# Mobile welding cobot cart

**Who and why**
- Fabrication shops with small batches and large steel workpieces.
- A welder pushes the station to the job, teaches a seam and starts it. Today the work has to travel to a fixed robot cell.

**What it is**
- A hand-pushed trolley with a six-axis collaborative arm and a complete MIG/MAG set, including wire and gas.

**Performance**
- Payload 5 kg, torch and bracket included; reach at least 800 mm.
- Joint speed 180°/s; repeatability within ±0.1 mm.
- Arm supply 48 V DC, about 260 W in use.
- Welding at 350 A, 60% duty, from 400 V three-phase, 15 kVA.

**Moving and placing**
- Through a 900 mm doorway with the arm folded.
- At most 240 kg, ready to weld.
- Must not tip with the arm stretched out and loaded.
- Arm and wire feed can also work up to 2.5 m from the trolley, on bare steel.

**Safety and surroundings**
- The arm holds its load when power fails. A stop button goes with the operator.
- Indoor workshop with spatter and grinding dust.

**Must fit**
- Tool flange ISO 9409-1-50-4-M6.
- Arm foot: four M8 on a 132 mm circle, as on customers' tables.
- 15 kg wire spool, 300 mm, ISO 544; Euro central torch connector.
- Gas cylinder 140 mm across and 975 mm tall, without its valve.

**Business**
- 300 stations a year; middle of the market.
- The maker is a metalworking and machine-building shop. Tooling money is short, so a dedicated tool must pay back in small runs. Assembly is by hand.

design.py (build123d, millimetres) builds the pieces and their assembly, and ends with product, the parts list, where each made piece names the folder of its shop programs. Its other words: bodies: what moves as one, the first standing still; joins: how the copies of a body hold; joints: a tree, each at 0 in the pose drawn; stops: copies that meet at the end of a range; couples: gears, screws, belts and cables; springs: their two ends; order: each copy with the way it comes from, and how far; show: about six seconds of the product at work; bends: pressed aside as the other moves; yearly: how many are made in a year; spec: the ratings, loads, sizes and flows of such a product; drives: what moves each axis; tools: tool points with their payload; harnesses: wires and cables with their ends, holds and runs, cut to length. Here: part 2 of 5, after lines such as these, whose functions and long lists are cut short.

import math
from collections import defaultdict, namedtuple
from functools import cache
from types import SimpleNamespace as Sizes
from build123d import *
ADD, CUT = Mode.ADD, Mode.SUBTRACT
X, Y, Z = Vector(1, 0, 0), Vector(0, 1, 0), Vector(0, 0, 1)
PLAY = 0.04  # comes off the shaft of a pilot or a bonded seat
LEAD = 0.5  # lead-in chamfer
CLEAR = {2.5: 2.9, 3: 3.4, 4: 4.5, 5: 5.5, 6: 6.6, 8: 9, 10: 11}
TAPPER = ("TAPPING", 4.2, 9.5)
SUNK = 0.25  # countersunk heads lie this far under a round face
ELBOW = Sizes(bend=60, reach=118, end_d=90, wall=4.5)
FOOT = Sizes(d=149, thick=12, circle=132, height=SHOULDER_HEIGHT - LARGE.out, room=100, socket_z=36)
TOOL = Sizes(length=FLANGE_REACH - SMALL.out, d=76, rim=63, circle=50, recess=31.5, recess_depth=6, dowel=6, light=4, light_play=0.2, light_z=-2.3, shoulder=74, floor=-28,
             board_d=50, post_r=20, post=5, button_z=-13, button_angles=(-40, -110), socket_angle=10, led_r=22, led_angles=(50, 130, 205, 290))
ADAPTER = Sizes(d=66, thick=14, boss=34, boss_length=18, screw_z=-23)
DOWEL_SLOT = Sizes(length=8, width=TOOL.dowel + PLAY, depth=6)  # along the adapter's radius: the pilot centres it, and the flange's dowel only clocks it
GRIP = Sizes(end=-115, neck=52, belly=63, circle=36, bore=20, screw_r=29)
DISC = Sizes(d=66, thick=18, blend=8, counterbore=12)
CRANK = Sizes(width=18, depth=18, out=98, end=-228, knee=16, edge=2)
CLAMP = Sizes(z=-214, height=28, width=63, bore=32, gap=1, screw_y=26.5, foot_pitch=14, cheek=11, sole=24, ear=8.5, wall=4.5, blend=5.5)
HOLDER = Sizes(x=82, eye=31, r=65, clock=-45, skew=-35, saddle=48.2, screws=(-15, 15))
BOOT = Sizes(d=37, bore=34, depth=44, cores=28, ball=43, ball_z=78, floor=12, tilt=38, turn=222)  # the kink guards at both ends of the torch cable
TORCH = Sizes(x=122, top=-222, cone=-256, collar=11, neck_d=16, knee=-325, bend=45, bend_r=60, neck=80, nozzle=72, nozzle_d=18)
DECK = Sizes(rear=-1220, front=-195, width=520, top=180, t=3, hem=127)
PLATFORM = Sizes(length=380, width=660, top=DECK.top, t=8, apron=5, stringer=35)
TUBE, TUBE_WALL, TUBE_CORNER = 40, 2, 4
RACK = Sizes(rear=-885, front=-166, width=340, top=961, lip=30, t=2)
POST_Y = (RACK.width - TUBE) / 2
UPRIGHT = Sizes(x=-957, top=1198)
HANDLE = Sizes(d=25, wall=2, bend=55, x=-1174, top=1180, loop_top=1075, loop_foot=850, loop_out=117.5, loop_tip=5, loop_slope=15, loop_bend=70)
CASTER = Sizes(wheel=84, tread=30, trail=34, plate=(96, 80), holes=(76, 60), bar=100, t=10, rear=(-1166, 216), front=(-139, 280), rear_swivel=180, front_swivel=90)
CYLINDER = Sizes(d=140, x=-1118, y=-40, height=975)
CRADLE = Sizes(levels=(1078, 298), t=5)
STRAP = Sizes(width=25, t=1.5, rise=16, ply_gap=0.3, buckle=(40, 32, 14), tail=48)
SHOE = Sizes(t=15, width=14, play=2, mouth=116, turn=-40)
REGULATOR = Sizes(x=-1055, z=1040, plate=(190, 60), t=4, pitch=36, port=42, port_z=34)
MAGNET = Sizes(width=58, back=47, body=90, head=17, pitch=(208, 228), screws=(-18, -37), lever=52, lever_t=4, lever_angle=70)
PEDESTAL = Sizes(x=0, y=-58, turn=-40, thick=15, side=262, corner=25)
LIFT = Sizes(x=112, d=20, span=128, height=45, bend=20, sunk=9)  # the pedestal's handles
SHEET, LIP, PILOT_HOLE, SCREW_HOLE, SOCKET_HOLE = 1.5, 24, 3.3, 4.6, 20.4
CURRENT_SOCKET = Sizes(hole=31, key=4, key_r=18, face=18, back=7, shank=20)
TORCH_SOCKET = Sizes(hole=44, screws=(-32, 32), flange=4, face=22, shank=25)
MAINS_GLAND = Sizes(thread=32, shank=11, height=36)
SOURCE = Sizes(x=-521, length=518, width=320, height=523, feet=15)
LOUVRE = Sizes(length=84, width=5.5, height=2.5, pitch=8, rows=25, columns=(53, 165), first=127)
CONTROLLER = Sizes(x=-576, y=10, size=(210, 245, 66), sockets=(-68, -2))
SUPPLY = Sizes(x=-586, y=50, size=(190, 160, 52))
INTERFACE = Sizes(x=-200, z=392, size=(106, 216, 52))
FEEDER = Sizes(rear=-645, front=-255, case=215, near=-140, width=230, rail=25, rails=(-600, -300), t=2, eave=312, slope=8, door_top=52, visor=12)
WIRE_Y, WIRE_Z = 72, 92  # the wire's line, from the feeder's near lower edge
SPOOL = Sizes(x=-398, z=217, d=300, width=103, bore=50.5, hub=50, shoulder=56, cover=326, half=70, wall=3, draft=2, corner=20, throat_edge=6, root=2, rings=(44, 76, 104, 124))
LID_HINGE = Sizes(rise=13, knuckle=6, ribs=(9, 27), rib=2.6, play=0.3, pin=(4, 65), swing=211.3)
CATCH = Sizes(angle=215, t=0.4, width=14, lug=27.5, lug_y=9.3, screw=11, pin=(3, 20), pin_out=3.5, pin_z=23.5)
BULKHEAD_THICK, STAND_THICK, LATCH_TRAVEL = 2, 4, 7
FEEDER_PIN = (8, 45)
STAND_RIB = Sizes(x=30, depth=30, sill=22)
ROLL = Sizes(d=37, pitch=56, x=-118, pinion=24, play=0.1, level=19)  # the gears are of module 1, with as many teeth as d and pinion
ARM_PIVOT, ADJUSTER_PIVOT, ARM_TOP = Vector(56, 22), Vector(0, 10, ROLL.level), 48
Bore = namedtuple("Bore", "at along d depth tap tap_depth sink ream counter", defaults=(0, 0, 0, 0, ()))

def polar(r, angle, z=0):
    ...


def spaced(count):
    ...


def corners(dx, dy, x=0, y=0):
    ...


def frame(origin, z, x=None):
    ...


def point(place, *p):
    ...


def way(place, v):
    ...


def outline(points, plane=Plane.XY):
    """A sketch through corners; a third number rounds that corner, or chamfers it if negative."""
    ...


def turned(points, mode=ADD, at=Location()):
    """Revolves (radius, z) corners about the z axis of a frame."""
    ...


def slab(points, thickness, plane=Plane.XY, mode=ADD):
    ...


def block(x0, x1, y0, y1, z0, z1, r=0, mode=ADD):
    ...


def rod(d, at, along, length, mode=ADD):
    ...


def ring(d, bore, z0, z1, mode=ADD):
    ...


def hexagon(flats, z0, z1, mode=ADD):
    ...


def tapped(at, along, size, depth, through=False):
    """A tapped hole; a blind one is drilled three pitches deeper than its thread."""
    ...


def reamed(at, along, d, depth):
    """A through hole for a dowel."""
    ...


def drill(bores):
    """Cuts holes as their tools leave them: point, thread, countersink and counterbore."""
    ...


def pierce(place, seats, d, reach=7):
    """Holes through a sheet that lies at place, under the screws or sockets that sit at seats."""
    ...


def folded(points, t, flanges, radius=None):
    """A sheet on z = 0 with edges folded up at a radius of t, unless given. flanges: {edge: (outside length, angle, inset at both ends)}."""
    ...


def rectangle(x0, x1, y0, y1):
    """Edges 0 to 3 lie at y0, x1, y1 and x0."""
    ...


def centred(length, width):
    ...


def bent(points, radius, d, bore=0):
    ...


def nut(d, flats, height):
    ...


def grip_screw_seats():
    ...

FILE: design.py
def adapter_holes():
    return Sizes(
        bolts=[Bore(polar(TOOL.circle / 2, a, -ADAPTER.thick), Z, CLEAR[6], ADAPTER.thick + 0.5, counter=(11, 9)) for a in spaced(4)],
        radial=[tapped(polar(ADAPTER.boss / 2, a, ADAPTER.screw_z), -polar(1, a), 4, 9) for a in (0, 90, 180, 270)])


def make_grip_adapter():
    holes, pilot, boss, end = adapter_holes(), (TOOL.recess - PLAY) / 2, ADAPTER.boss / 2 - 0.05, -ADAPTER.thick - ADAPTER.boss_length
    with BuildPart() as part:
        turned([(0, end), (boss, end, -1), (boss, -ADAPTER.thick), (ADAPTER.d / 2, -ADAPTER.thick, -1), (ADAPTER.d / 2, 0, -1), (pilot, 0), (pilot, 4, -LEAD), (0, 4)])
        with BuildSketch():
            with Locations((TOOL.circle / 2, 0)):
                SlotOverall(DOWEL_SLOT.length, DOWEL_SLOT.width)
        extrude(amount=-DOWEL_SLOT.depth, mode=CUT)
        drill(holes.bolts + holes.radial)
    return part.part


def grip_holes():
    return Sizes(axial=[tapped(polar(GRIP.circle / 2, a, GRIP.end), Z, 5, 16) for a in spaced(4)],
                 radial=[Bore(point(seat, 0, 0, 3), way(seat, -Z), CLEAR[4], 16, sink=15) for seat in grip_screw_seats()])


def make_grip():
    """Waisted hand grip; it also insulates the torch from the arm."""
    holes, top, socket = grip_holes(), -ADAPTER.thick, -ADAPTER.thick - ADAPTER.boss_length - 1
    with BuildPart() as part:
        turned([(GRIP.bore / 2, GRIP.end, -LEAD), (GRIP.belly / 2 - 2, GRIP.end), (GRIP.belly / 2 + 0.5, GRIP.end + 24, 70), (GRIP.neck / 2 - 1.5, top - 30, 80), (ADAPTER.d / 2 - 1, top - 3),
                (ADAPTER.d / 2 - 1, top), (ADAPTER.boss / 2, top, -LEAD), (ADAPTER.boss / 2, socket), (GRIP.bore / 2, socket)])
        drill(holes.axial + holes.radial)
    return part.part


DISC_FOOT = GRIP.end - DISC.thick
CLAMP_LEVELS = (CLAMP.z - CLAMP.foot_pitch / 2, CLAMP.z + CLAMP.foot_pitch / 2)


def bracket_holes():
    back = CRANK.out - CRANK.depth
    return Sizes(grip=[Bore(polar(GRIP.circle / 2, a, DISC_FOOT), Z, CLEAR[5], DISC.thick + 0.5, counter=(9.5, DISC.counterbore)) for a in spaced(4)],
                 clamp=[Bore(Vector(back, 0, z), X, CLEAR[5], CRANK.depth + 0.5, counter=(9.5, 5.5)) for z in CLAMP_LEVELS])


def bracket_body():
    """A disc that runs out, in two blends, into a cranked bar."""
    back, half = CRANK.out - CRANK.depth, CRANK.width / 2
    with BuildPart() as body:
        with BuildSketch(Plane.XY.offset(DISC_FOOT)) as plan:
            with Locations(Rot(0, 0, 180)):
                Circle(DISC.d / 2)
            Rectangle(CRANK.out, CRANK.width, align=(Align.MIN, Align.CENTER))
            fillet(plan.vertices().filter_by_position(Axis.X, 0, DISC.d / 2), DISC.blend)
        extrude(amount=DISC.thick)
        slab([(back - CRANK.knee - 1, DISC_FOOT), (back, DISC_FOOT, CRANK.knee), (back, CRANK.end), (CRANK.out, CRANK.end), (CRANK.out, GRIP.end), (back - CRANK.knee - 1, GRIP.end)],
             CRANK.width, Plane.XZ.offset(-half))
        fillet(body.edges().filter_by(Axis.Y).group_by(Axis.Z)[-1].sort_by(Axis.X)[-1], 2 * CRANK.edge)
        chamfer(body.faces().filter_by(Plane.XY).sort_by_distance((0, 0, DISC_FOOT))[0].edges().filter_by(Axis.Y, reverse=True), CRANK.edge)
    return body.part


def make_torch_bracket():
    holes, pilot, body = bracket_holes(), GRIP.bore / 2 - 0.05, bracket_body()
    with BuildPart() as part:
        add(body)
        turned([(0, GRIP.end), (pilot, GRIP.end), (pilot, GRIP.end + 3, -LEAD), (0, GRIP.end + 3)])
        drill(holes.grip + holes.clamp)
    return part.part


def clamp_half(section, holes):
    """Half of the split torch clamp, on the +x side of the torch's axis."""
    with BuildPart() as part:
        extrude(section.moved(Pos(0, 0, -CLAMP.height / 2)), CLAMP.height, dir=Z)
        Cylinder(CLAMP.bore / 2, CLAMP.height, mode=CUT)
        drill(holes)
    return part.part


SADDLE_DEPTH = TORCH.x - CRANK.out


def saddle_holes():
    return [*(tapped((CLAMP.gap / 2, y, 0), X, 5, 14, True) for y in (-CLAMP.screw_y, CLAMP.screw_y)),
            *(tapped((CLAMP.bore / 2 - 0.5, 0, z - CLAMP.z), X, 5, SADDLE_DEPTH - CLAMP.bore / 2 + 0.5, True) for z in CLAMP_LEVELS)]


def clamp_cap_holes():
    return [Bore(Vector(CLAMP.ear, y, 0), -X, CLEAR[5], CLAMP.ear) for y in (-CLAMP.screw_y, CLAMP.screw_y)]


def make_clamp_saddle():
    """Faceted, from its cheeks down to the sole that sits on the bracket."""
    half = [(CLAMP.gap / 2, CLAMP.width / 2), (CLAMP.cheek, CLAMP.width / 2), (SADDLE_DEPTH, CLAMP.sole / 2)]
    return clamp_half(outline([(x, -y) for x, y in half] + half[::-1]), saddle_holes())


def make_clamp_cap():
    """A round strap with two ears."""
    r = CLAMP.bore / 2 + CLAMP.wall
    with BuildSketch() as section:
        with Locations(Rot(0, 0, 180)):
            Circle(r)
        Rectangle(2 * CLAMP.ear, CLAMP.width)
        split(bisect_by=Plane.YZ.offset(CLAMP.gap / 2))
        ears = section.vertices().group_by(Axis.X)[-1].sort_by(Axis.Y)
        fillet(ears[1:3], CLAMP.blend)
    return clamp_half(section.face(), clamp_cap_holes())


NOZZLE_SEAT = Pos(0, 0, TORCH.knee) * Rot(0, 180 + TORCH.bend, 0) * Pos(0, 0, TORCH.neck)


def make_torch():
    r, low, high, mouth = CLAMP.bore / 2, CLAMP.z - CLAMP.height / 2 - 0.2, CLAMP.z + CLAMP.height / 2 + 0.2, TORCH.top + BOOT.depth
    with BuildPart() as part:
        turned([(0, TORCH.cone), (10, TORCH.cone), (r + 3, low - 8, 8), (r + 3, low), (r, low), (r, high),
                (BOOT.d / 2, high), (BOOT.d / 2, mouth, -0.5), (BOOT.bore / 2, mouth), (BOOT.bore / 2, high + 3), (BOOT.cores / 2, high + 3), (BOOT.cores / 2, TORCH.top), (0, TORCH.top)])
        bent([(0, 0, TORCH.cone), (0, 0, TORCH.knee), tuple(NOZZLE_SEAT.position)], TORCH.bend_r, TORCH.neck_d)
    return part.part


def make_neck_nut():
    with BuildPart() as part:
        turned([(TORCH.neck_d / 2, -TORCH.collar), (10, -TORCH.collar, -1), (10, 0), (TORCH.neck_d / 2, 0)])
    return part.part


def make_nozzle():
    """Gas nozzle round its diffuser and contact tip."""
    r, tip = TORCH.nozzle_d / 2, TORCH.nozzle
    with BuildPart() as part:
        turned([(0, 0), (r - 1, 0), (r - 1, 5), (r + 0.5, 5), (r + 0.5, 11), (r - 1, 11), (r - 1, 14), (r, 14), (r, tip - 22), (6.5, tip),
                (5.5, tip), (r - 1.5, tip - 22), (r - 1.5, 24), (4.5, 24), (4.5, 42), (3, 42), (2.5, tip - 1), (0, tip - 1)])
    return part.part


def make_conduit_holder():
    """A saddle behind the elbow, with a split eye for the torch cable"""
    with BuildPart() as part:
        with Locations(Pos(HOLDER.r, 0, 0) * Rot(HOLDER.skew, 0, 0)):
            Cylinder(HOLDER.eye / 2 + 3, 16)
            Cylinder(HOLDER.eye / 2, 16, mode=CUT)
            Box(HOLDER.eye, 2, 16, align=(Align.MIN, Align.CENTER, Align.CENTER), mode=CUT)
        block(ELBOW.end_d / 2 - 6, HOLDER.saddle, -18, 18, -21, 21)
        ring(ELBOW.end_d, 0, -21, 21, CUT)
        drill([Bore(Vector(HOLDER.saddle, 0, z), -X, CLEAR[4], 5) for z in HOLDER.screws])
    return part.part


# ================================================================ magnetic pedestal
def magnet_seats():
    """Under the plate's corners, with their round ends outward, and the turn of each one's lever, which points out past the plate's side."""
    return [(Pos(x, y) * Rot(0, 0, 180 * (x < 0)), math.copysign(MAGNET.lever_angle, x * y)) for x, y in corners(*MAGNET.pitch)]


def pedestal_holes():
    top = PEDESTAL.thick
    return [*(Bore(point(seat, x, 0, top), -Z, CLEAR[6], top + 0.5, counter=(11, 6)) for seat, _ in magnet_seats() for x in MAGNET.screws),
            *(tapped(polar(FOOT.circle / 2, a, top), -Z, 8, top, True) for a in spaced(4)),
            *(Bore(Vector(x, y, 0), Z, CLEAR[8], top + 0.5, counter=(15, LIFT.sunk)) for x, y in corners(2 * LIFT.x, LIFT.span))]


def make_pedestal_plate():
    half = PEDESTAL.side / 2
    with BuildPart() as part:
        block(-half, half, -half, half, 0, PEDESTAL.thick, PEDESTAL.corner)
        drill(pedestal_holes())
    return part.part


def lift_screw_seats():
    """Sunk into the plate's underside, where the magnets' levers swing past."""
    return [frame((x, y, LIFT.sunk), -Z) for x, y in corners(2 * LIFT.x, LIFT.span)]


def lift_handle_holes():
    return [tapped((0, y, 0), Z, 8, 13) for y in (-LIFT.span / 2, LIFT.span / 2)]


def make_lift_handle():
    """Two people lift the arm and its pedestal by a pair of these."""
    half = LIFT.span / 2
    with BuildPart() as part:
        bent([(0, -half, 0), (0, -half, LIFT.height), (0, half, LIFT.height), (0, half, 0)], LIFT.bend, LIFT.d)
        drill(lift_handle_holes())
    return part.part


def magnet_outline(inset):
    """A D, round about the rotor's axis."""
    r, back = MAGNET.width / 2 - inset, MAGNET.back - inset
    with BuildSketch(mode=Mode.PRIVATE) as plan:
        with BuildLine():
            FilletPolyline((0, r), (-back, r), (-back, -r), (0, -r), radius=6 - inset)
            ThreePointArc((0, -r), (r, 0), (0, r))
        make_face()
    return plan.sketch


def make_magnet():
    half = MAGNET.width / 2 - 2
    with BuildPart() as part:
        extrude(magnet_outline(2), MAGNET.body, dir=Z)
        block(-MAGNET.back, half, -6, 6, 0, 3, mode=CUT)  # gap between the pole shoes
        for side in (-1, 1):
            for x, z in ((-MAGNET.back + 14, MAGNET.body / 4), (-MAGNET.back + 14, MAGNET.body * 3 / 4), (-6, MAGNET.body / 2)):  # the sunk heads of the shoes' screws
                rod(6, (x, side * half, z), Y * -side, 1, CUT)
    return part.part


def magnet_holes():
    return [tapped((x, 0, MAGNET.head), -Z, 6, 10) for x in MAGNET.screws]


def make_magnet_head():
    """The lever swings through half a turn in the step of its round end, under the plate."""
    with BuildPart() as part:
        extrude(magnet_outline(0), MAGNET.head, dir=Z)
        block(-10, MAGNET.width, -MAGNET.width, MAGNET.width, MAGNET.head - MAGNET.lever_t - 0.5, MAGNET.head, mode=CUT)
        drill(magnet_holes())
    return part.part


def make_magnet_lever():
    with BuildPart() as part:
        ring(16, 0, 0, MAGNET.lever_t)
        block(0, MAGNET.lever, -3, 3, 0, MAGNET.lever_t, 2)
    return part.part


# ================================================================ cart
DECK_LENGTH, DECK_UNDER = DECK.front - DECK.rear, DECK.top - DECK.t
DECK_AT = Pos(DECK.front, 0, DECK.top) * Rot(0, 180, 0)
RACK_LENGTH, RACK_X = RACK.front - RACK.rear, (RACK.front + RACK.rear) / 2


def make_deck():
    """Folded upside down: x runs from the front edge to the rear."""
    skirts = {k: (DECK.top - DECK.hem, 90, k % 2) for k in range(3)}
    with BuildPart() as part:
        folded(rectangle(0, DECK_LENGTH, -DECK.width / 2, DECK.width / 2), DECK.t, skirts)
        pierce(DECK_AT, [SOURCE_AT * seat for seat in DECK_SCREWS], CLEAR[6])
    return part.part


def make_platform():
    """The seat that the magnets grip, flat to its edges and thick enough to carry their flux."""
    with BuildPart() as part:
        slab(centred(PLATFORM.length, PLATFORM.width), PLATFORM.t)
    return part.part


def skirt_strip(length):
    with BuildPart() as part:
        block(-length / 2, length / 2, 0, PLATFORM.top - PLATFORM.t - DECK.hem, 0, PLATFORM.apron)
    return part.part


def make_platform_apron():
    """Flush with the platform's front or rear edge; the rear one closes the deck's stringers."""
    return skirt_strip(PLATFORM.width - 2 * PLATFORM.apron)


def make_platform_cheek():
    return skirt_strip(PLATFORM.length)


def square_tube(length, side=TUBE, holes=()):
    with BuildPart() as part:
        with BuildSketch():
            RectangleRounded(side, side, TUBE_CORNER)
            RectangleRounded(side - 2 * TUBE_WALL, side - 2 * TUBE_WALL, TUBE_CORNER - TUBE_WALL, mode=CUT)
        extrude(amount=length)
        drill(holes or vent(length, side))
    return part.part


def vent(length, side):
    """Lets the air out of a tube that is welded shut"""
    return [Bore(Vector(0, side / 2, length / 2), -Y, 4, 4)]


def make_deck_stringer():
    return square_tube(DECK_LENGTH - 2 * DECK.t)


def make_platform_stringer():
    return square_tube(PLATFORM.length - 2 * PLATFORM.apron, PLATFORM.stringer)


def make_post():
    return square_tube(RACK.top - DECK.top)


def make_side_rail():
    return square_tube(RACK_LENGTH - 2 * TUBE)


def make_cross_rail():
    return square_tube(RACK.width - 2 * TUBE)


def make_upright():
    return square_tube(UPRIGHT.top - DECK.top)


def feeder_rail_holes():
    """For the pins over which the feeder is set down"""
    return [reamed((0, FEEDER.rail / 2, z), -Y, FEEDER_PIN[0], FEEDER.rail) for z in (20, FEEDER.width - 20)]


def make_feeder_rail():
    return square_tube(FEEDER.width, FEEDER.rail, feeder_rail_holes())


def tube_plug(side):
    inner = side / 2 - TUBE_WALL
    with BuildPart() as part:
        block(-side / 2, side / 2, -side / 2, side / 2, 0, side / 10, TUBE_CORNER)
        block(-inner, inner, -inner, inner, -14, 0, TUBE_CORNER - TUBE_WALL)
        block(2 - inner, inner - 2, 2 - inner, inner - 2, -14, 0, mode=CUT)
    return part.part


def make_tube_plug():
    return tube_plug(TUBE)


def make_rail_plug():
    return tube_plug(FEEDER.rail)


def caster_bar_holes(track):
    return [tapped((x, y, CASTER.t), -Z, 8, CASTER.t, True) for side in (-track, track) for x, y in corners(*CASTER.holes, 0, side)]


def caster_bar(length, track):
    """Spans the cart under its stringers"""
    with BuildPart() as part:
        block(-CASTER.bar / 2, CASTER.bar / 2, -length / 2, length / 2, 0, CASTER.t, -4)
        drill(caster_bar_holes(track))
    return part.part


def make_rear_caster_bar():
    return caster_bar(DECK.width - 2 * DECK.t, CASTER.rear[1])


def make_front_caster_bar():
    return caster_bar(PLATFORM.width - 2 * PLATFORM.apron, CASTER.front[1])


def make_shelf():
    with BuildPart() as part:
        folded(centred(RACK_LENGTH, RACK.width), RACK.t, dict.fromkeys(range(4), (RACK.lip, 90, 1)))
    return part.part


def push_bar_path():
    height = HANDLE.top - DECK.top
    return [(0, 0, 0), (0, 0, height), (UPRIGHT.x - TUBE / 2 - HANDLE.x, 0, height)]


def loop_handle_path():
    height, drop = HANDLE.loop_top - HANDLE.loop_foot, HANDLE.loop_slope
    return [(-HANDLE.loop_tip, 0, 0), (-HANDLE.loop_out - drop, 0, 0), (-HANDLE.loop_out, 0, height), (-HANDLE.loop_tip, 0, height)]


def loop_handle_copes():
    """Both ends are notched to sit on the push bar."""
    return [Bore(Vector(0, 0, z + s * (HANDLE.d / 2 + 1)), Z * -s, HANDLE.d, HANDLE.d + 2) for z, s in ((0, 1), (HANDLE.loop_top - HANDLE.loop_foot, -1))]


def make_push_bar():
    with BuildPart() as part:
        bent(push_bar_path(), HANDLE.bend, HANDLE.d, HANDLE.d - 2 * HANDLE.wall)
    return part.part


def make_loop_handle():
    with BuildPart() as part:
        bent(loop_handle_path(), HANDLE.loop_bend, HANDLE.d, HANDLE.d - 2 * HANDLE.wall)
        drill(loop_handle_copes())
    return part.part


def make_cradle():
    """The cylinder leans into this notch; about the cylinder's axis"""
    back, half = UPRIGHT.x - TUBE / 2 - CYLINDER.x, POST_Y + 10
    with BuildPart() as part:
        slab([(30, -80, 8), (back - 25, -half - CYLINDER.y, 8), (back, -half - CYLINDER.y), (back, half - CYLINDER.y), (back - 25, half - CYLINDER.y, 8), (30, 80, 8)], CRADLE.t)
        ring(CYLINDER.d, 0, 0, CRADLE.t, CUT)
    return part.part


def make_cylinder_shoe():
    """Keeps the cylinder's foot from sliding out under the strap"""
    bore = CYLINDER.d + SHOE.play
    with BuildPart() as part:
        ring(bore + 2 * SHOE.width, bore, 0, SHOE.t)
        block(0, bore, -SHOE.mouth / 2, SHOE.mouth / 2, 0, SHOE.t, mode=CUT)
        fillet(part.edges().filter_by(Axis.Z), 3)
    return part.part


def strap_runs(grow):
    """The straights of a strap, grow outside its inner face, about the cylinder's axis. It is looped round the far upright and the near push bar,
    and both plies pass behind the cylinder. Each peg is a centre and a radius, which is negative where the loop is pushed in."""
    axis, b, ply = Vector(CYLINDER.x, CYLINDER.y), TUBE / 2 - TUBE_CORNER, CYLINDER.d / 2 + STRAP.t
    pegs = [(axis, ply + STRAP.ply_gap), (Vector(HANDLE.x, -POST_Y), HANDLE.d / 2), (axis, -ply),
            *((Vector(UPRIGHT.x + dx, POST_Y + dy), TUBE_CORNER) for dx, dy in ((b, -b), (b, b), (-b, b)))]
    runs = []
    for (p, r), (q, s) in zip(pegs, pegs[1:] + pegs[:1]):
        out = (q - p).normalized().rotate(Axis.Z, -math.degrees(math.acos((r - s) / (q - p).length)))
        runs.append((p - axis + out * (r + grow), q - axis + out * (s + grow)))
    return runs


def buckle_seat():
    """On the outer ply where it meets the push bar: x runs toward the bar, y up and z outward."""
    start, end = strap_runs(STRAP.t)[0]
    return Plane(end + Z * STRAP.width / 2, x_dir=end - start, z_dir=(end - start).cross(Z))


def make_strap():
    """Its tail comes out of the buckle and hangs down; the end that is sewn to the buckle is drawn as one with it"""
    half, length = STRAP.width / 2, STRAP.buckle[0]
    with BuildPart() as part:
        with BuildSketch():
            for grow, mode in ((STRAP.t, ADD), (0, CUT)):
                runs = strap_runs(grow)
                with BuildLine():
                    for (start, end), (onward, _) in zip(runs, runs[1:] + runs[:1]):
                        Line(start, end)
                        TangentArc(end, onward, tangent=end - start)
                make_face(mode=mode)
        extrude(amount=STRAP.width)
        slab([(-length, half), (14 + STRAP.width, half, 22), (14 + STRAP.width, half - STRAP.tail), (14, half - STRAP.tail), (14, -half, 2), (-length, -half)], STRAP.t, buckle_seat())
    return part.part


def make_strap_buckle():
    """A frame round ply and tail, with the thumb plate of its sprung cam, which is drawn as one with it"""
    (length, width, height), half = STRAP.buckle, STRAP.width / 2
    with BuildPart() as part:
        block(-length, 0, -width / 2, width / 2, STRAP.t, height - 4, 4)
        for side in (-1, 1):
            block(-length + 4, -4, *sorted((side * half, side * width / 2)), -STRAP.t, STRAP.t)
        slab([(4 - length, height - 4), (-6, height - 4), (-6, height - 2, 1), (8 - length, height, 2)], STRAP.width - 3, Plane.XZ.offset(1.5 - half))
    return part.part


def make_gas_cylinder():
    r, h = CYLINDER.d / 2, CYLINDER.height
    with BuildPart() as part:
        turned([(0, 0), (r, 0, 12), (r, h - 12, 30), (18, h - 12), (18, h), (10, h), (10, h - 16), (0, h - 16)])
    return part.part


def make_cylinder_valve():
    with BuildPart() as part:
        turned([(0, -14), (10, -14), (10, 0), (14, 0), (14, 28), (5, 28), (5, 32), (24, 32, 3), (24, 42, 3), (0, 42)])
        rod(16, (0, 0, 15), X, 34)
    return part.part


def regulator_screws():
    return [Vector(x, 0, 0) for x in (-REGULATOR.pitch / 2, REGULATOR.pitch / 2)]


def make_regulator_plate():
    length, height = REGULATOR.plate
    end = UPRIGHT.x + TUBE / 2 - 8 - REGULATOR.x
    with BuildPart() as part:
        block(end - length + 40, end, -height / 2, height / 2, 0, REGULATOR.t, 6)
        for p in regulator_screws():
            rod(CLEAR[6], p, Z, REGULATOR.t, CUT)
    return part.part


def regulator_holes():
    return [tapped(p, Z, 6, 10) for p in regulator_screws()]


def make_regulator():
    """Body with its setting knob at the side, and two gauges. The inlet stands in front of cradle and strap, with room for its union nut and a spanner."""
    with BuildPart() as part:
        turned([(0, 0), (26, 0), (26, 22), (32, 22, 2), (32, 44, 3), (28, 44), (28, 42), (0, 42)])
        turned([(0, 20), (12, 20), (12, 36), (23, 36, 2), (23, 76, 6), (0, 76)], at=frame((0, 0, 24), -X))
        with Locations(frame((-56, 0, 24), -X)), PolarLocations(24, 10):
            Cylinder(2.5, 40, mode=CUT)
        rod(14, (0, 0, 14), Vector(34, -52, 0), 62)
        turned([(0, 6), (28, 6, 2), (28, 36, 3), (24, 36), (24, 34), (0, 34)], at=Pos(34, -52, 0))
        for port in (Y, X):
            rod(12, Z * REGULATOR.port_z, port, REGULATOR.port)
        drill(regulator_holes())
    return part.part


AXLE = Vector(CASTER.trail, 0, CASTER.wheel / 2 - DECK.hem)


def make_caster_plate():
    length, width = CASTER.plate
    with BuildPart() as part:
        block(-length / 2, length / 2, -width / 2, width / 2, -4, 0, 8)
        for x, y in corners(*CASTER.holes):
            rod(CLEAR[8], (x, y, -4), Z, 4, CUT)
        ring(60, 0, -13, -4)
    return part.part


def caster_fork():
    """A crown under the swivel's ball race, and two legs that trail to the axle."""
    inner = CASTER.tread / 2 + 3
    slab([(-28, -20), (-22, -45, 20), (AXLE.X - 10, AXLE.Z - 13, 9), (AXLE.X + 16, AXLE.Z - 13, 9), (28, -20)], 2 * inner + 6, Plane.XZ.offset(-inner - 3))
    block(-50, 80, -inner, inner, -DECK.hem, -26, mode=CUT)
    turned([(0, -24), (33, -24, 3), (33, -13.05, 3), (0, -13.05)])
    rod(12, AXLE - Y * (inner + 5), Y, 2 * inner + 10)


def make_caster_fork():
    with BuildPart() as part:
        caster_fork()
    return part.part


def make_braked_caster_fork():
    """Its pedal locks wheel and swivel. It stands out past the platform's side, and is drawn as one with the fork"""
    with BuildPart() as part:
        caster_fork()
        slab([(26, -18), (84, -48), (115, -46), (115, -50), (83, -52), (26, -22)], 28, Plane.XZ.offset(-14))
    return part.part


def make_caster_wheel():
    r, w = CASTER.wheel / 2, CASTER.tread / 2
    half = [(6.05, w + 2.8), (13, w + 2.8), (14, 5), (r - 12, 5), (r - 10, w), (r, w, 5)]
    with BuildPart() as part:
        turned(half + [(p[0], -p[1], *p[2:]) for p in reversed(half)])
    return part.part


# ================================================================ panel fittings, with the panel's face at z = 0
def make_signal_socket():
    with BuildPart() as part:
        turned([(0, -14), (10, -14), (10, 0), (13, 0), (13, 3), (11, 3), (11, 14, -1), (8.5, 14), (8.5, 2), (6.5, 2), (6.5, 13.5), (0, 13.5)])
    return part.part


def make_current_socket():
    """The contact, which takes a 13 mm twist plug, EN 60974-12. Two shells keep it and its nut 5 mm from the wall."""
    s = CURRENT_SOCKET
    with BuildPart() as part:
        ring(20, 0, -s.shank, 6)
        hexagon(24, 6, s.face)
        ring(13, 0, 2, s.face, CUT)
    return part.part


def make_socket_shell():
    """Insulates the contact and keys it to the wall."""
    s, boss = CURRENT_SOCKET, CURRENT_SOCKET.hole / 2 - 0.2
    with BuildPart() as part:
        turned([(10, -4), (boss, -4, -LEAD), (boss, 0), (22, 0), (22, 3), (20, 3), (20, s.face + 2, -1), (15.5, s.face + 2), (15.5, s.face), (10, s.face)])
        hexagon(24, 6, s.face, CUT)
        block(boss - 1, s.key_r, -s.key / 2, s.key / 2, -4, 0)
    return part.part


def make_socket_back():
    s = CURRENT_SOCKET
    with BuildPart() as part:
        turned([(10.1, -s.back), (22, -s.back, -1), (22, 0), (s.key_r + 0.5, 0), (s.key_r + 0.5, -3), (10.1, -3)])
    return part.part


def keyed_holes(place, seats):
    """The current sockets' cut-outs in a sheet that lies at place."""
    s = CURRENT_SOCKET
    pierce(place, seats, s.hole)
    with Locations([place.inverse() * seat for seat in seats]):
        Box(s.key_r + 0.2, s.key + 0.3, 10, align=(Align.MIN, Align.CENTER, Align.CENTER), mode=CUT)


def make_torch_socket():
    """The body of the European central connector."""
    s = TORCH_SOCKET
    with BuildPart() as part:
        turned([(0, -s.shank), (10, -s.shank), (10, -2), (18, -2), (18, s.face), (15, s.face), (15, 2), (0, 2)])
    return part.part


def make_torch_socket_flange():
    """Carries the live body clear of the wall."""
    s, boss = TORCH_SOCKET, TORCH_SOCKET.hole / 2 - 0.2
    with BuildPart() as part:
        with BuildSketch():
            SlotOverall(2 * s.screws[1] + 16, s.hole + 10)
            Circle(20, mode=CUT)
            with Locations([(x, 0) for x in s.screws]):
                Circle(SCREW_HOLE / 2, mode=CUT)
        extrude(amount=s.flange)
        turned([(10, -6), (boss, -6, -LEAD), (boss, 0), (23, 0), (23, s.face, -1), (18, s.face), (18, -2), (10, -2)])
    return part.part


def make_mains_gland():
    g = MAINS_GLAND
    with BuildPart() as part:
        turned([(0, -g.shank), (g.thread / 2, -g.shank), (g.thread / 2, 0), (19, 0), (19, g.height, 6), (0, g.height)])
        hexagon(41, 0, 6)
    return part.part


def make_mains_gland_nut():
    return nut(MAINS_GLAND.thread, 41, 6)


def make_cable_gland():
    with BuildPart() as part:
        turned([(0, -10), (10, -10), (10, 0), (13, 0), (13, 26, 5), (0, 26)])
        hexagon(27, 0, 5)
    return part.part


def make_lock_nut():
    return nut(20, 26, 5)

def make_current_plug():
    with BuildPart() as part:
        turned([(0, -15), (6.5, -15, -1), (6.5, 0), (15, 0), (15, 25), (10, 45), (0, 45)])
    return part.part


def make_work_clamp():
    """Magnetic, parked behind the arm"""
    with BuildPart() as part:
        turned([(0, 0), (28, 0), (28, 26, -3), (6, 26), (6, 40), (18, 40), (18, 52, 4), (0, 52)])
        rod(18, (0, 0, 16), X, 45)
    return part.part


PLUG_OUTLET = Pos(0, 0, BOOT.ball_z) * Rot(0, 0, BOOT.turn) * Rot(0, BOOT.tilt, 0)


def make_torch_plug():
    """Union nut and shell; the kink guard sits on a ball, and leans toward the arm."""
    with BuildPart() as part:
        turned([(0, -18), (15, -18, -1), (15, 0), (25, 0, -2), (25, 24, -2), (21, 24), (20, BOOT.ball_z), (0, BOOT.ball_z)])
        with Locations((0, 0, 12)), PolarLocations(26.5, 12):  # the union nut's flutes
            Cylinder(3, 24, mode=CUT)
        with Locations((0, 0, BOOT.ball_z)):
            Sphere(BOOT.ball / 2, rotation=(90, 0, 0))
        rod(BOOT.d, PLUG_OUTLET.position, way(PLUG_OUTLET, Z), BOOT.floor + BOOT.depth)
        rod(BOOT.bore, point(PLUG_OUTLET, 0, 0, BOOT.floor), way(PLUG_OUTLET, Z), BOOT.depth, CUT)
    return part.part


# ================================================================ power source, from the middle of its underside
CASE_X, CASE_Y, CASE_INNER = SOURCE.length / 2, SOURCE.width / 2, SOURCE.width - 2 * SHEET
LID_AT = Pos(0, 0, SOURCE.height) * Rot(180, 0, 0)
END_AT = {s: frame((s * CASE_X, 0, SOURCE.height / 2), X * -s, Y * -s) for s in (-1, 1)}
SIDE_AT = {s: frame((0, s * (CASE_Y - SHEET), 0), Y * s, X * -s) for s in (-1, 1)}
SIDE_SCREWS = {s: [frame((x, s * CASE_Y, z), Y * s) for x, z in [*corners(SOURCE.length - 30, 150, 0, 255), *((x, z) for x in (-220, 0, 220) for z in (15, SOURCE.height - 15))]] for s in (-1, 1)}
END_SCREWS = [frame((x, y, 0), -Z) for x, y in corners(SOURCE.length - 30, 160)]
LID_SCREWS = [Pos(x, y, SOURCE.height) for x, y in corners(SOURCE.length - 30, 260)]
FOOT_SEATS = [frame((x, y, 0), -Z) for x, y in corners(SOURCE.length - 90, SOURCE.width - 78)]
FOOT_SCREWS = [seat * frame(Z * -SHEET, -Z) for seat in FOOT_SEATS]
DECK_SCREWS = [seat * Pos(0, 0, SOURCE.feet + DECK.t) for seat in FOOT_SEATS]
# The units inside and their places
UNITS = {"Inverter": Sizes(x=-105, y=0, foot=(200, 230)), "Transformer": Sizes(x=110, y=-62, foot=(170, 110)), "Choke": Sizes(x=110, y=66, foot=(150, 100))}
INVERTER_HEADERS = [(-73, -80, 10), (-73, -40, 24), (-73, 35, 26), (-73, 80, 14), (73, 0, 14), (73, 60, 16), (73, 30, 10)]
TIE_BAR = Sizes(d=8, bend=20)
MAINS_BAR, OUTPUT_BAR = Sizes(at=Pos(-140, -142, SHEET), span=110, height=350), Sizes(at=Pos(12, 0, SHEET) * Rot(0, 0, 90), span=210, height=405)
TIE_BRIDGES = [Pos(205, 60, 0) * Rot(0, 0, 90), Pos(110, 138, 0)]  # each lies between two slots in the base
FUSES_AT, FUSE_EARS = Pos(215, -47, SHEET), (-26, 26)
FUSE_SCREWS = [FUSES_AT * Pos(0, y, 3) for y in FUSE_EARS]
BREAKER_AT = frame((-CASE_X, -96, 455), -X, Y)
BREAKER_INSERTS = [Vector(x, y, -SHEET) for x, y in corners(57, 52.4)]
BREAKER_SCREWS = [BREAKER_AT * Pos(p.X, p.Y, 0) for p in BREAKER_INSERTS]
EARTH_STUDS = [Pos(-222, -90, SHEET), Pos(-222, 90, SHEET), frame((SHEET - CASE_X, 118, 70), X, Y), frame((-CASE_X, 118, 70), -X, Y), Pos(-CASE_X - 32, 205, -SOURCE.feet)]
CHOKE_HEIGHT, SENSOR_X, SENSOR_EARS = 130, -15, (-33, 33)
SENSOR_AT = Pos(UNITS["Choke"].x + SENSOR_X, UNITS["Choke"].y, SHEET + CHOKE_HEIGHT)
UNIT_SCREWS = {name: [Pos(x, y, SHEET + 3) for x, y in corners(u.foot[0] - 16, u.foot[1] - 16, u.x, u.y)] for name, u in UNITS.items()}
FAN_AT, FAN_PITCH = frame((SHEET - CASE_X, 0, 250), X, Y), 152
FAN_SCREWS = [FAN_AT * frame((x, y, -SHEET), -Z) for x, y in corners(FAN_PITCH, FAN_PITCH)]
DIAL_AT, DIAL_PITCH = frame((CASE_X, 0, 430), X, Y), (250, 120)
KNOB_SEATS = [Pos(x, -25, 3) for x in (-80, 0, 80)]
DIAL_SCREWS = [DIAL_AT * Pos(x, y, 3) for x, y in corners(*DIAL_PITCH)]
FRONT_SOCKETS = [frame((CASE_X, y, 85), X) for y in (-95, 0)]
REAR_SOCKETS = [frame((-CASE_X, y, z), -X) for y, z in ((60, 90), (-60, 90), (40, 440), (-40, 440), (100, 440))]  # welding current, mains, feeder control, interface, 230 V
BOX_AT = frame((INTERFACE.x, -CASE_Y, INTERFACE.z), -Y, X)
BOX_SCREWS = [BOX_AT * Pos(0, y, SHEET) for y in (-72, 72)]


def source_pan():
    folded(centred(SOURCE.length, CASE_INNER), SHEET, dict.fromkeys((0, 2), (LIP, 90, 0)))


def make_source_base():
    with BuildPart() as part:
        source_pan()
        pierce(Location(), SIDE_SCREWS[-1] + SIDE_SCREWS[1] + sum(UNIT_SCREWS.values(), FUSE_SCREWS), PILOT_HOLE)
        pierce(Location(), FOOT_SCREWS, CLEAR[6])
        pierce(Location(), END_SCREWS, SCREW_HOLE)
        with BuildSketch():
            with Locations(TIE_BRIDGES), GridLocations(1, 8, 1, 2):
                SlotOverall(10, 3)
        extrude(amount=SHEET, mode=CUT)
    return part.part


def tie_bar_path(bar):
    return [(-bar.span / 2, 0, 0), (-bar.span / 2, 0, bar.height), (bar.span / 2, 0, bar.height), (bar.span / 2, 0, 0)]


def tie_bar(bar):
    """A hoop on the base that the wires are tied to. The mains have their own, at the near side; the welding circuit keeps to the front and the far side"""
    with BuildPart() as part:
        bent(tie_bar_path(bar), TIE_BAR.bend, TIE_BAR.d)
    return part.part


def make_mains_tie_bar():
    return tie_bar(MAINS_BAR)


def make_output_tie_bar():
    return tie_bar(OUTPUT_BAR)


def make_sense_fuses():
    """Under the front sockets, where the thin sense leads leave the welding circuit"""
    with BuildPart() as part:
        block(-14, 14, -18, 18, 0, 20, 2)
        block(-7, 7, FUSE_EARS[0] - 7, FUSE_EARS[1] + 7, 0, 3, 3)
        for y in FUSE_EARS:
            rod(SCREW_HOLE, (0, y, 0), Z, 3, CUT)
    return part.part


def make_earth_stud():
    with BuildPart() as part:
        ring(4, 0, 0, 13)
        ring(14, 0, 0, 1)
        hexagon(7, 1, 5)
        hexagon(7, 7.4, 10.6)
    return part.part


def make_source_lid():
    with BuildPart() as part:
        source_pan()
        pierce(LID_AT, SIDE_SCREWS[-1] + SIDE_SCREWS[1], PILOT_HOLE)
        pierce(LID_AT, LID_SCREWS, SCREW_HOLE)
        pierce(SOURCE_AT * LID_AT, [CONTROLLER_AT * Pos(hole.at) for hole in controller_holes().feet], CLEAR[4])
    return part.part


def source_end(side, sockets, slot, rows, level):
    """An end wall with its current sockets and rows of air slots."""
    folded(centred(CASE_INNER, SOURCE.height - 2 * SHEET), SHEET, {0: (LIP, 90, 2), 1: (LIP, 90, LIP), 2: (LIP, 90, 2), 3: (LIP, 90, LIP)})
    pierce(END_AT[side], SIDE_SCREWS[-1] + SIDE_SCREWS[1] + END_SCREWS + LID_SCREWS, PILOT_HOLE)
    keyed_holes(END_AT[side], sockets)
    with BuildSketch(mode=Mode.PRIVATE) as slots:
        with Locations((0, level - SOURCE.height / 2)), GridLocations(1, 16, 1, rows):
            SlotOverall(slot, 7)
    extrude(slots.sketch, SHEET, mode=CUT)


def make_source_front():
    with BuildPart() as part:
        source_end(1, FRONT_SOCKETS, 260, 11, 210)
        pierce(END_AT[1], DIAL_SCREWS, PILOT_HOLE)
        with Locations(END_AT[1].inverse() * DIAL_AT):
            Box(222, 102, 10, mode=CUT)
    return part.part


def make_source_rear():
    with BuildPart() as part:
        source_end(-1, REAR_SOCKETS[:1], 130, 9, FAN_AT.position.Z)
        pierce(END_AT[-1], REAR_SOCKETS[1:2], MAINS_GLAND.thread + 0.4)
        pierce(END_AT[-1], REAR_SOCKETS[2:], SOCKET_HOLE)
        pierce(END_AT[-1], FAN_SCREWS, SCREW_HOLE)
        pierce(END_AT[-1], BREAKER_SCREWS, CLEAR[3])
        with Locations(END_AT[-1].inverse() * BREAKER_AT):
            Box(77, 37, 10, mode=CUT)
    return part.part


def louvre_spots(side):
    return [(-side * x, LOUVRE.first + k * LOUVRE.pitch) for x in LOUVRE.columns for k in range(LOUVRE.rows)]


def source_side(side):
    l, w, h = LOUVRE.length / 2, LOUVRE.width / 2, LOUVRE.height
    with BuildPart() as hood:
        slab([(-w, 0), (w, 0), (-w, h)], 2 * l, Plane.YZ.offset(-l))
        slab([(-l, 0), (l, 0), (l - h, h), (h - l, h)], 2 * w, Plane.XZ.offset(-w), Mode.INTERSECT)
    with BuildPart() as part:
        block(-CASE_X, CASE_X, 2, SOURCE.height - 2, 0, SHEET)
        pierce(SIDE_AT[side], SIDE_SCREWS[side], SCREW_HOLE)
        if side < 0:
            pierce(SIDE_AT[side], BOX_SCREWS, PILOT_HOLE)
        for z, mode in ((SHEET, ADD), (0, CUT)):
            with Locations([(x, y, z) for x, y in louvre_spots(side)]):
                add(hood.part, mode=mode)
    return part.part


def make_source_near_side():
    return source_side(-1)


def make_source_far_side():
    return source_side(1)


def rubber_foot_holes():
    return [Bore(Z * z, Z * way_in, 6, depth, 6, depth) for z, way_in, depth in ((0, 1, 7.5), (SOURCE.feet, -1, 6))]


def make_rubber_foot():
    """A buffer with a tapped steel plate at each end, screwed to the source and to the deck"""
    with BuildPart() as part:
        turned([(0, 0), (20, 0), (17, SOURCE.feet, 2), (0, SOURCE.feet)])
        for hole in rubber_foot_holes():
            rod(hole.d, hole.at, hole.along, hole.depth, CUT)
    return part.part


def unit_foot(name):
    length, width = UNITS[name].foot
    block(-length / 2, length / 2, -width / 2, width / 2, 0, 3)
    for x, y in corners(length - 16, width - 16):
        rod(SCREW_HOLE, (x, y, 0), Z, 3, CUT)


def make_inverter():
    """Rectifiers and switches on a finned sink in the fan's stream, with the capacitor board on top."""
    with BuildPart() as part:
        unit_foot("Inverter")
        block(-80, 80, -8, 8, 3, 360)
        with Locations([(0, 0, z) for z in range(140, 350, 16)]):
            Box(160, 150, 3)
        block(-80, 80, -95, 95, 360, 364)
        for x, y in corners(70, 100):
            rod(50, (x, y, 364), Z, 90)
        block(-55, 55, -38, 38, 40, 102, 4)
        for x, y, width in INVERTER_HEADERS:
            block(x - 5, x + 5, y - width / 2, y + width / 2, 364, 374)
    return part.part


def wound_core(name, length, height, holes=()):
    with BuildPart() as part:
        unit_foot(name)
        block(-length / 2, length / 2, -24, 24, 3, height)
        block(-length / 3, length / 3, -46, 46, 30, height - 27, 18)
        if holes:
            drill(holes)
    return part.part


def make_transformer():
    return wound_core("Transformer", 130, 170)


def choke_holes():
    return [tapped((SENSOR_X + x, 0, CHOKE_HEIGHT), -Z, 4, 7) for x in SENSOR_EARS]


def make_choke():
    return wound_core("Choke", 110, CHOKE_HEIGHT, choke_holes())


def make_current_sensor():
    """Sits on the choke, round its lead"""
    with BuildPart() as part:
        block(-26, 26, -22, 22, 0, 16, 4)
        block(SENSOR_EARS[0] - 6, SENSOR_EARS[1] + 6, -7, 7, 0, 3, 3)
        ring(24, 0, 0, 16, CUT)
        for x in SENSOR_EARS:
            rod(CLEAR[4], (x, 0, 0), Z, 3, CUT)
    return part.part


def breaker_holes():
    return [tapped(p, -Z, 3, 6) for p in BREAKER_INSERTS]


def make_main_breaker():
    """Four 19 mm poles with tapped inserts in front and terminals behind, the handle through the rear wall"""
    with BuildPart() as part:
        block(-38, 38, -32, 32, -52, -SHEET)
        block(-38, 38, -18, 18, -SHEET, 2)
        block(-34, 34, -4, 4, 2, 18)
        drill(breaker_holes())
    return part.part


def make_fan():
    with BuildPart() as part:
        block(-86, 86, -86, 86, 0, 40, 10)
        ring(162, 60, 0, 40, CUT)
        with Locations((0, 0, 20)), PolarLocations(55, 7), Locations(Rot(35, 0, 0)):
            Box(56, 36, 2)
        for x, y in corners(FAN_PITCH, FAN_PITCH):
            rod(PILOT_HOLE, (x, y, 0), Z, 14, CUT)
    return part.part


def make_control_panel():
    with BuildPart() as part:
        block(-135, 135, -70, 70, 0, 3, 6)
        block(-110, 110, -50, 50, -30, 0)
        slab([(-70, 3), (-56, 3), (-66, 20), (-70, 20)], 230, Plane.YZ.offset(-115))  # the sill under the knobs
        for seat in KNOB_SEATS:
            rod(6, seat.position, Z, 12)
        for x in (-55, 55):
            block(x - 35, x + 35, 18, 50, 2, 3, 2, CUT)  # displays
        for x, y in corners(*DIAL_PITCH):
            rod(SCREW_HOLE, (x, y, 0), Z, 3, CUT)
    return part.part


def make_panel_knob():
    with BuildPart() as part:
        turned([(0, 13), (3, 13), (3, 0), (19, 0), (19, 4), (15, 5), (14, 22, 2), (0, 22)])
        with Locations((0, 0, 15)), PolarLocations(15.5, 10):
            Cylinder(2, 16, mode=CUT)
    return part.part


# ================================================================ control boxes
BOX_W, BOX_H, BOX_D = INTERFACE.size
BOX_LID_AT = Pos(0, 0, BOX_D + SHEET) * Rot(180, 0, 0)
BOX_SOCKETS = [frame((x, s * BOX_H / 2, 28), Y * s) for x, s in ((-22, 1), (-22, -1), (22, -1))]
BOX_MAGNET = (-30, 30, -10, 10, 0, 5)
MODULE_SCREWS = [Pos(x, y, BOX_D + SHEET) for x, y in corners(70, 110)]


def make_interface_tray():
    with BuildPart() as part:
        folded(centred(BOX_W - 2 * SHEET, BOX_H), SHEET, {0: (BOX_D - 0.3, 90, 1), 1: (LIP, 90, 1), 2: (BOX_D - 0.3, 90, 1), 3: (LIP, 90, 1)})
        pierce(BOX_AT, BOX_SCREWS, SCREW_HOLE)
        pierce(Location(), BOX_SOCKETS, SOCKET_HOLE)
        pierce(Location(), box_lid_screws(), PILOT_HOLE)
    return part.part


def box_lid_screws():
    return [frame((x, y, 15), X * x) for x, y in corners(BOX_W, 150)]


def make_interface_lid():
    with BuildPart() as part:
        folded(centred(BOX_W, BOX_H), SHEET, dict.fromkeys((1, 3), (BOX_D - 1, 90, 0)))
        pierce(BOX_LID_AT, box_lid_screws() + MODULE_SCREWS, SCREW_HOLE)
    return part.part


def make_interface_module():
    """Four relays, one input and two 0-10 V channels in a plastic carrier"""
    with BuildPart() as part:
        block(-41, 41, -61, 61, -12, 0, 4)
        with Locations((-14, 0, -19)), GridLocations(1, 22, 1, 4):
            Box(28, 14, 14)
        block(18, 30, -46, 46, -24, -12)
        for seat in MODULE_SCREWS:
            rod(PILOT_HOLE, (seat.position.X, seat.position.Y, 0), -Z, 12, CUT)
    return part.part


def case_feet(length, width):
    return corners(length - 50, width - 40)


def case_corners(length, width):
    return corners(length - 16, width - 16)


def equipment_case(length, width, height):
    block(-length / 2, length / 2, -width / 2, width / 2, 3, height, 5)
    for x, y in case_feet(length, width):
        rod(16, (x, y, 0), Z, 3)
    for x, y in case_corners(length, width):
        rod(8, (x, y, height - 1), Z, 1, CUT)
    with Locations((length / 2, 0, height / 2)), GridLocations(1, 9, 1, 12):
        Box(4, 4, height / 2, mode=CUT)


def controller_sockets():
    """Two at the front; those of the supply, the stop button and the arm at the back"""
    length, width, height = CONTROLLER.size
    return [*(frame((x, -width / 2, height / 2), -Y, X) for x in CONTROLLER.sockets), *(frame((x, width / 2, height / 2), Y, X) for x in (-66, 0, 66))]


def controller_holes():
    """It is screwed to the source's lid through its feet, and the supply to its top"""
    length, width, height = CONTROLLER.size
    return Sizes(feet=[tapped((x, y, 0), Z, 4, 10) for x, y in case_feet(length, width)],
                 top=[tapped((x + SUPPLY.x - CONTROLLER.x, y + SUPPLY.y - CONTROLLER.y, height), -Z, 4, 11) for x, y in case_corners(*SUPPLY.size[:2])])


def make_controller():
    length, width, height = CONTROLLER.size
    with BuildPart() as part:
        equipment_case(length, width, height)
        block(44, 62, -width / 2, 3 - width / 2, 16, 42, mode=CUT)  # switch and network port
        block(70, 86, -width / 2, 8 - width / 2, 18, 32, mode=CUT)
        drill(controller_holes().feet + controller_holes().top)
    return part.part


def make_controller_socket():
    with BuildPart() as part:
        block(-18, 18, -18, 18, 0, 3, 4)
        ring(27, 17, 3, 16)
        ring(13, 0, 3, 15.5)
        for x, y in corners(27, 27):
            rod(5, (x, y, 3), Z, 1.5)
    return part.part


def make_power_supply():
    with BuildPart() as part:
        equipment_case(*SUPPLY.size)
        for x, y in case_corners(*SUPPLY.size[:2]):
            rod(10, (x, y, 0), Z, 3)
            rod(CLEAR[4], (x, y, 0), Z, SUPPLY.size[2], CUT)
    return part.part


def make_button_box():
    """The operator carries it to the work; the magnet in its back parks it on the upright by the push handles"""
    with BuildPart() as part:
        block(-65, 65, -28, 28, 0, 44, 8)
        block(*BOX_MAGNET, mode=CUT)
        for x in (-42, -16):
            rod(16, (x, 0, 44), Z, 4)
    return part.part


def make_button_box_magnet():
    with BuildPart() as part:
        block(*BOX_MAGNET)
    return part.part


def make_stop_button():
    with BuildPart() as part:
        turned([(0, 0), (11, 0), (11, 14), (20, 14), (20, 26, 8), (0, 26)])
    return part.part


# ================================================================ wire feeder, from its near lower front corner
SLOPE = math.tan(math.radians(FEEDER.slope))
ROOF = Pos(0, 0, FEEDER.eave) * Rot(FEEDER.slope, 0, 0)  # y runs up the roof from the door's edge
ROOF_LENGTH = FEEDER.width / math.cos(math.radians(FEEDER.slope))
FEEDER_LENGTH, DOOR_FOOT = FEEDER.front - FEEDER.rear, LIP + 1
WALL_AT = {1: frame((0, 0, 0), -X, -Y), -1: frame((-FEEDER.case, 0, 0), X, Y)}
DOOR_AT, HOOD_AT = frame((0, 0, 0), Y, -X), frame((0, FEEDER.width, 0), -Y, X)
RAIL_PINS = [Pos(x - FEEDER.front, hole.at.Z, 0) for x in FEEDER.rails for hole in feeder_rail_holes()]
ROOF_SCREW = ROOF * Pos(-FEEDER.case / 2, FEEDER.door_top + 13.5, 0)
HOOD_SCREWS = [ROOF_SCREW, *(frame((x, FEEDER.width, z), Y) for x, z in corners(FEEDER.case - 30, 220, -FEEDER.case / 2, 175)), *(ROOF * Pos(x, 150, 0) for x in (15 - FEEDER.case, -15))]
HINGES = [ROOF * Pos(x, FEEDER.door_top + 0.5, 0) for x in (55 - FEEDER.case, -55)]
HINGE_PIN = 5
LEAF_HOLES = {s: [Vector(x, s * 13, HINGE_PIN - SUNK) for x in (-13, 13)] for s in (-1, 1)}
HINGE_SCREWS = {s: [hinge * Pos(p) for hinge in HINGES for p in LEAF_HOLES[s]] for s in (-1, 1)}
LATCH_AT = frame((-FEEDER.case / 2, 0, 56), -Y, X)
LATCH_SPRING = Sizes(at=LATCH_AT * frame((0, 2, -6), Y), length=12.5)
FEEDER_FRONT_SOCKETS = [frame((0, WIRE_Y, WIRE_Z), X, Z), frame((0, 180, WIRE_Z), X)]
FLANGE_SCREWS = [FEEDER_FRONT_SOCKETS[0] * Pos(x, 0, TORCH_SOCKET.flange) for x in TORCH_SOCKET.screws]
FEEDER_REAR_SOCKETS = [frame((-FEEDER.case, 192, z), -X) for z in (62, 125)]  # welding current, gas
WIRE_INLET = frame((-FEEDER.case, WIRE_Y, WIRE_Z), -X)
DRIVE_AT = frame((ROLL.x, WIRE_Y + 20, WIRE_Z), -Y, X)
DRIVE_SCREWS = [DRIVE_AT * Pos(x, y, 4) for x, y in corners(124, 96)]
BULKHEAD_AT = frame((ROLL.x, DRIVE_AT.position.Y + BULKHEAD_THICK, FEEDER.t), -Y, X)
SPOOL_AT = frame((SPOOL.x, 2 * SPOOL.half, SPOOL.z), -Y, X)  # on the stand's face; z runs out through the spool
STAND_AT = frame((SPOOL.x, 2 * SPOOL.half, FEEDER.t), Y, -X)
RIB_AT = frame((SPOOL.x + STAND_RIB.x - STAND_THICK / 2, 0, FEEDER.t), X, Y)
PINION = Vector(0, -(ROLL.d + ROLL.play) / 2 - math.sqrt(((ROLL.d + ROLL.pinion) / 2 + ROLL.play) ** 2 - (ROLL.pitch / 2) ** 2))
SHELL_SCREWS = [*(polar(36, a) for a in (60, 180, 300)), polar(120, -25)]
LID_PIN = Vector(0, SPOOL.cover / 2 + LID_HINGE.rise)
CATCH_PIN = Rot(0, 0, CATCH.angle) * frame((SPOOL.cover / 2 + CATCH.pin_out, -CATCH.pin[1] / 2, CATCH.pin_z), Y)
CATCH_EAR, FINGER_TAB = polar(SPOOL.cover / 2 + CATCH.screw, CATCH.angle), polar(SPOOL.cover / 2 + 4, CATCH.angle + 12)


def make_feeder_base():
    with BuildPart() as part:
        folded(rectangle(-FEEDER_LENGTH, 0, 0, FEEDER.width), FEEDER.t, dict.fromkeys((0, 2, 3), (LIP, 90, 1)))
        pierce(Location(), RAIL_PINS, FEEDER_PIN[0] + 2)
    return part.part


def under_the_roof(y):
    return FEEDER.eave + y * SLOPE - SHEET * math.hypot(1, SLOPE)


def feeder_wall(side, sockets):
    """An end wall under the sloping roof; the door and the hood lie on its lips."""
    near, far = SHEET, FEEDER.width - SHEET
    left, right = (far, near) if side > 0 else (near, far)
    folded([(-side * left, FEEDER.t), (-side * right, FEEDER.t), (-side * right, under_the_roof(right)), (-side * left, under_the_roof(left))], SHEET,
           {0: (LIP, 90, 2), 1: (LIP, 90, LIP), 2: (LIP, 90, 2), 3: (LIP, 90, LIP)})
    pierce(WALL_AT[side], HOOD_SCREWS, PILOT_HOLE)
    pierce(WALL_AT[side], sockets, SOCKET_HOLE)


def make_feeder_front():
    with BuildPart() as part:
        feeder_wall(1, FEEDER_FRONT_SOCKETS[1:])
        pierce(WALL_AT[1], FEEDER_FRONT_SOCKETS[:1], TORCH_SOCKET.hole)
        pierce(WALL_AT[1], FLANGE_SCREWS, PILOT_HOLE)
    return part.part


def make_feeder_rear():
    with BuildPart() as part:
        feeder_wall(-1, FEEDER_REAR_SOCKETS[1:])
        keyed_holes(WALL_AT[-1], FEEDER_REAR_SOCKETS[:1])
        pierce(WALL_AT[-1], [WIRE_INLET], 12)
    return part.part


def make_feeder_hood():
    with BuildPart() as part:
        folded(rectangle(-FEEDER.case, FEEDER.visor, DOOR_FOOT, FEEDER.eave + FEEDER.width * SLOPE), SHEET, {2: (ROOF_LENGTH - FEEDER.door_top - 1, 90 + FEEDER.slope, 0)})
        pierce(HOOD_AT, HOOD_SCREWS, SCREW_HOLE)
        pierce(HOOD_AT, HINGE_SCREWS[1], PILOT_HOLE)
    return part.part


def make_feeder_door():
    with BuildPart() as part:
        folded(rectangle(-FEEDER.visor, FEEDER.case, DOOR_FOOT, FEEDER.eave), SHEET, {2: (FEEDER.door_top, 90 - FEEDER.slope, 0)})
        pierce(DOOR_AT, HINGE_SCREWS[-1], PILOT_HOLE)
        with Locations(DOOR_AT.inverse() * LATCH_AT):
            Box(20.2, 36.2, 10, mode=CUT)
    return part.part


def hinge_leaf(side):
    """The leaves fold flat on each other at 180 degrees, which holds the door 19 degrees past its dead point."""
    with BuildPart() as part:
        block(-22, 22, min(side * 5.5, side * 20), max(side * 5.5, side * 20), 0, HINGE_PIN, 2)
        for x0, x1 in ((-22, -9.1), (9.1, 22)) if side > 0 else ((-9, 9),):
            rod(9, (x0, 0, HINGE_PIN), X, x1 - x0)
            block(x0, x1, min(0, side * 8), max(0, side * 8), 1, 4)
        rod(4 if side > 0 else 4.1, (-22, 0, HINGE_PIN), X, 44, ADD if side > 0 else CUT)
        drill([Bore(p + Z * SUNK, -Z, SCREW_HOLE, HINGE_PIN, sink=2 * (TAPPER[1] + SUNK)) for p in LEAF_HOLES[side]])
    return part.part


def make_hinge_leaf():
    return hinge_leaf(1)


def make_hinge_flap():
    return hinge_leaf(-1)


def make_door_pull():
    """The frame of the flush slide latch; it is tilted into the door, bolt first, and snaps in."""
    with BuildPart() as part:
        slab([(-10, 0), (-10, -SHEET), (-10.5, -SHEET), (-9, -12), (9, -12), (10.5, -SHEET), (10, -SHEET), (10, 0)], 36, Plane.XZ.offset(-18))
        slab([(18, -SHEET), (18, -12), (15.5, -12)], 22, Plane.YZ.offset(-11), CUT)
        block(-13, 13, -21, 21, 0, 2, 3)
        block(-8, 8, -16.5, 14.5, -10.5, 0, mode=CUT)
        block(-7, 7, -15, 7, 0, 2, 2, CUT)
        block(-6.1, 6.1, -18, -16, -10.5, -2.2, mode=CUT)
    return part.part


def make_door_slide():
    """A finger cup with a bolt that drops 5 mm behind the base's lip; its bevel lets the door be pushed shut."""
    with BuildPart() as part:
        block(-7.9, 7.9, -16.5, 2, -10.4, -0.1)
        block(-7.9, 7.9, 2, 14.5 - LATCH_TRAVEL, -1.3, -0.1)
        block(-6.5, 6.5, -15, 0.5, -9, 0, 2, CUT)
        slab([(-16.5, -2.3), (-37, -2.3), (-37, -3), (-31, -10.4), (-16.5, -10.4)], 12, Plane.YZ.offset(-6))
    return part.part


def make_latch_spring():
    with BuildPart() as part:
        ring(5, 4.2, 0, LATCH_SPRING.length)
    return part.part


def make_bulkhead():
    """Carries the wire drive; its tongue takes the roof's screw between the hinges"""
    x, top = ROOF_SCREW.position.X - ROLL.x, under_the_roof(BULKHEAD_AT.position.Y) - FEEDER.t
    with BuildPart() as part:
        folded([(-70, 0), (70, 0), (70, 150), (x + 15, 175), (x + 15, top), (x - 15, top), (x - 15, 175), (-70, 150)], BULKHEAD_THICK, {0: (30, 90, 0), 4: (38, 90 + FEEDER.slope, 0)})
        pierce(BULKHEAD_AT, DRIVE_SCREWS + [ROOF_SCREW], PILOT_HOLE, 9)
        pierce(BULKHEAD_AT, [DRIVE_AT * Pos(PINION)], 62)
    return part.part


def roll_spots():
    return corners(ROLL.pitch, ROLL.d + ROLL.play)


def make_wire_drive():
    """Frame with gearmotor, wire guides, and the pins of the lower rolls, pressure arms and adjuster"""
    with BuildPart() as part:
        block(-70, 70, -56, 56, 0, 4, 6)
        block(-54, 54, -52, 4, 4, 11.9, 8)
        rod(60, PINION, -Z, 115)
        for x, y in [*roll_spots()[::2], (PINION.X, PINION.Y)]:
            turned([(0, 11), (5, 11), (5, 26.1), (8, 26.1), (8, 31, -1), (0, 31)], at=Pos(x, y, 0))
        for side in (-1, 1):
            block(side * 58 - 7, side * 58 + 7, -9, 9, 4, 28)
            rod(8, (side * 50, 0, 20), X * side, 42 if side > 0 else 21)
            turned([(0, 4), (6, 4), (6, 7.9), (3, 7.9), (3, 30.1), (5, 30.1), (5, 32), (0, 32)], at=Pos(side * ARM_PIVOT.X, ARM_PIVOT.Y, 0))
        block(-7, 7, -6, 15, 4, 25)
        block(-3.05, 3.05, 5.9, 15, 14, 25, mode=CUT)
        rod(3, ADJUSTER_PIVOT - X * 7, X, 14)
        rod(2, (-110, 0, 20), X, 220, CUT)
        pierce(DRIVE_AT, DRIVE_SCREWS, SCREW_HOLE, 4)
    return part.part


def make_pressure_arm():
    """A fork that carries an upper roll and swings up for threading; the adjuster bears on the ridge at its tip"""
    with BuildPart() as part:
        slab([(62, 16, 4), (62, 30), (46, ARM_TOP - 2, 4), (4, ARM_TOP - 2), (4, 40), (20, 11, 4), (36, 11, 4)], 22, Plane.XY.offset(-11))
        block(0, 64, 0, 40, -7.1, 7.1, mode=CUT)
        rod(10, (*roll_spots()[3], -8), Z, 16)
        rod(4, (4, ARM_TOP - 2, 0), X, 8)
        rod(6.1, ARM_PIVOT - Z * 11, Z, 22, CUT)
    return part.part


def make_pressure_adjuster():
    """A swing bolt whose knob sets a spring, in a cup, onto both arms; these are drawn as one"""
    cup = ARM_TOP - ADJUSTER_PIVOT.Y
    with BuildPart() as part:
        turned([(0, 0), (2.5, 0), (2.5, cup), (10, cup, -1), (10, cup + 16), (11, cup + 16), (12, cup + 38, 3), (0, cup + 38)], at=frame((0, 0, 0), Y))
        rod(8, X * -3, X, 6)
        rod(3.1, X * -3, X, 6, CUT)
    return part.part


def spur_gear(teeth, z0, z1):
    """Involute teeth of module 1 and 20 degrees, one of them on +x."""
    r, involute = teeth / 2, lambda a: math.tan(a) - a
    base = r * math.cos(math.radians(20))
    half = lambda s: math.degrees(math.pi / 2 / teeth + involute(math.radians(20)) - involute(math.acos(min(base / s, 1))))
    flanks = [[polar(s, 360 * k / teeth + side * half(s)) for s in (r + 1, r, r - 1.25)[::side]] for k in range(teeth) for side in (-1, 1)]
    with BuildSketch(Plane.XY.offset(z0), mode=Mode.PRIVATE) as wheel:
        with BuildLine():
            for flank, onward in zip(flanks, flanks[1:] + flanks[:1]):
                ThreePointArc(*flank)
                Line(flank[-1], onward[0])
        make_face()
    extrude(wheel.sketch, z1 - z0)


def geared_roll(groove=()):
    r = ROLL.d / 2
    with BuildPart() as part:
        spur_gear(ROLL.d, 12, 17.5)
        turned([(0, 17.5), (r - 2, 17.5), (r - 2, 18), (r, 18), *groove, (r, 26, -LEAD), (0, 26)])
        ring(10.1, 0, 12, 26, CUT)
        with Locations((0, 0, 26)), PolarLocations(12.5, 6):
            Cylinder(2, 10, mode=CUT)
    return part.part
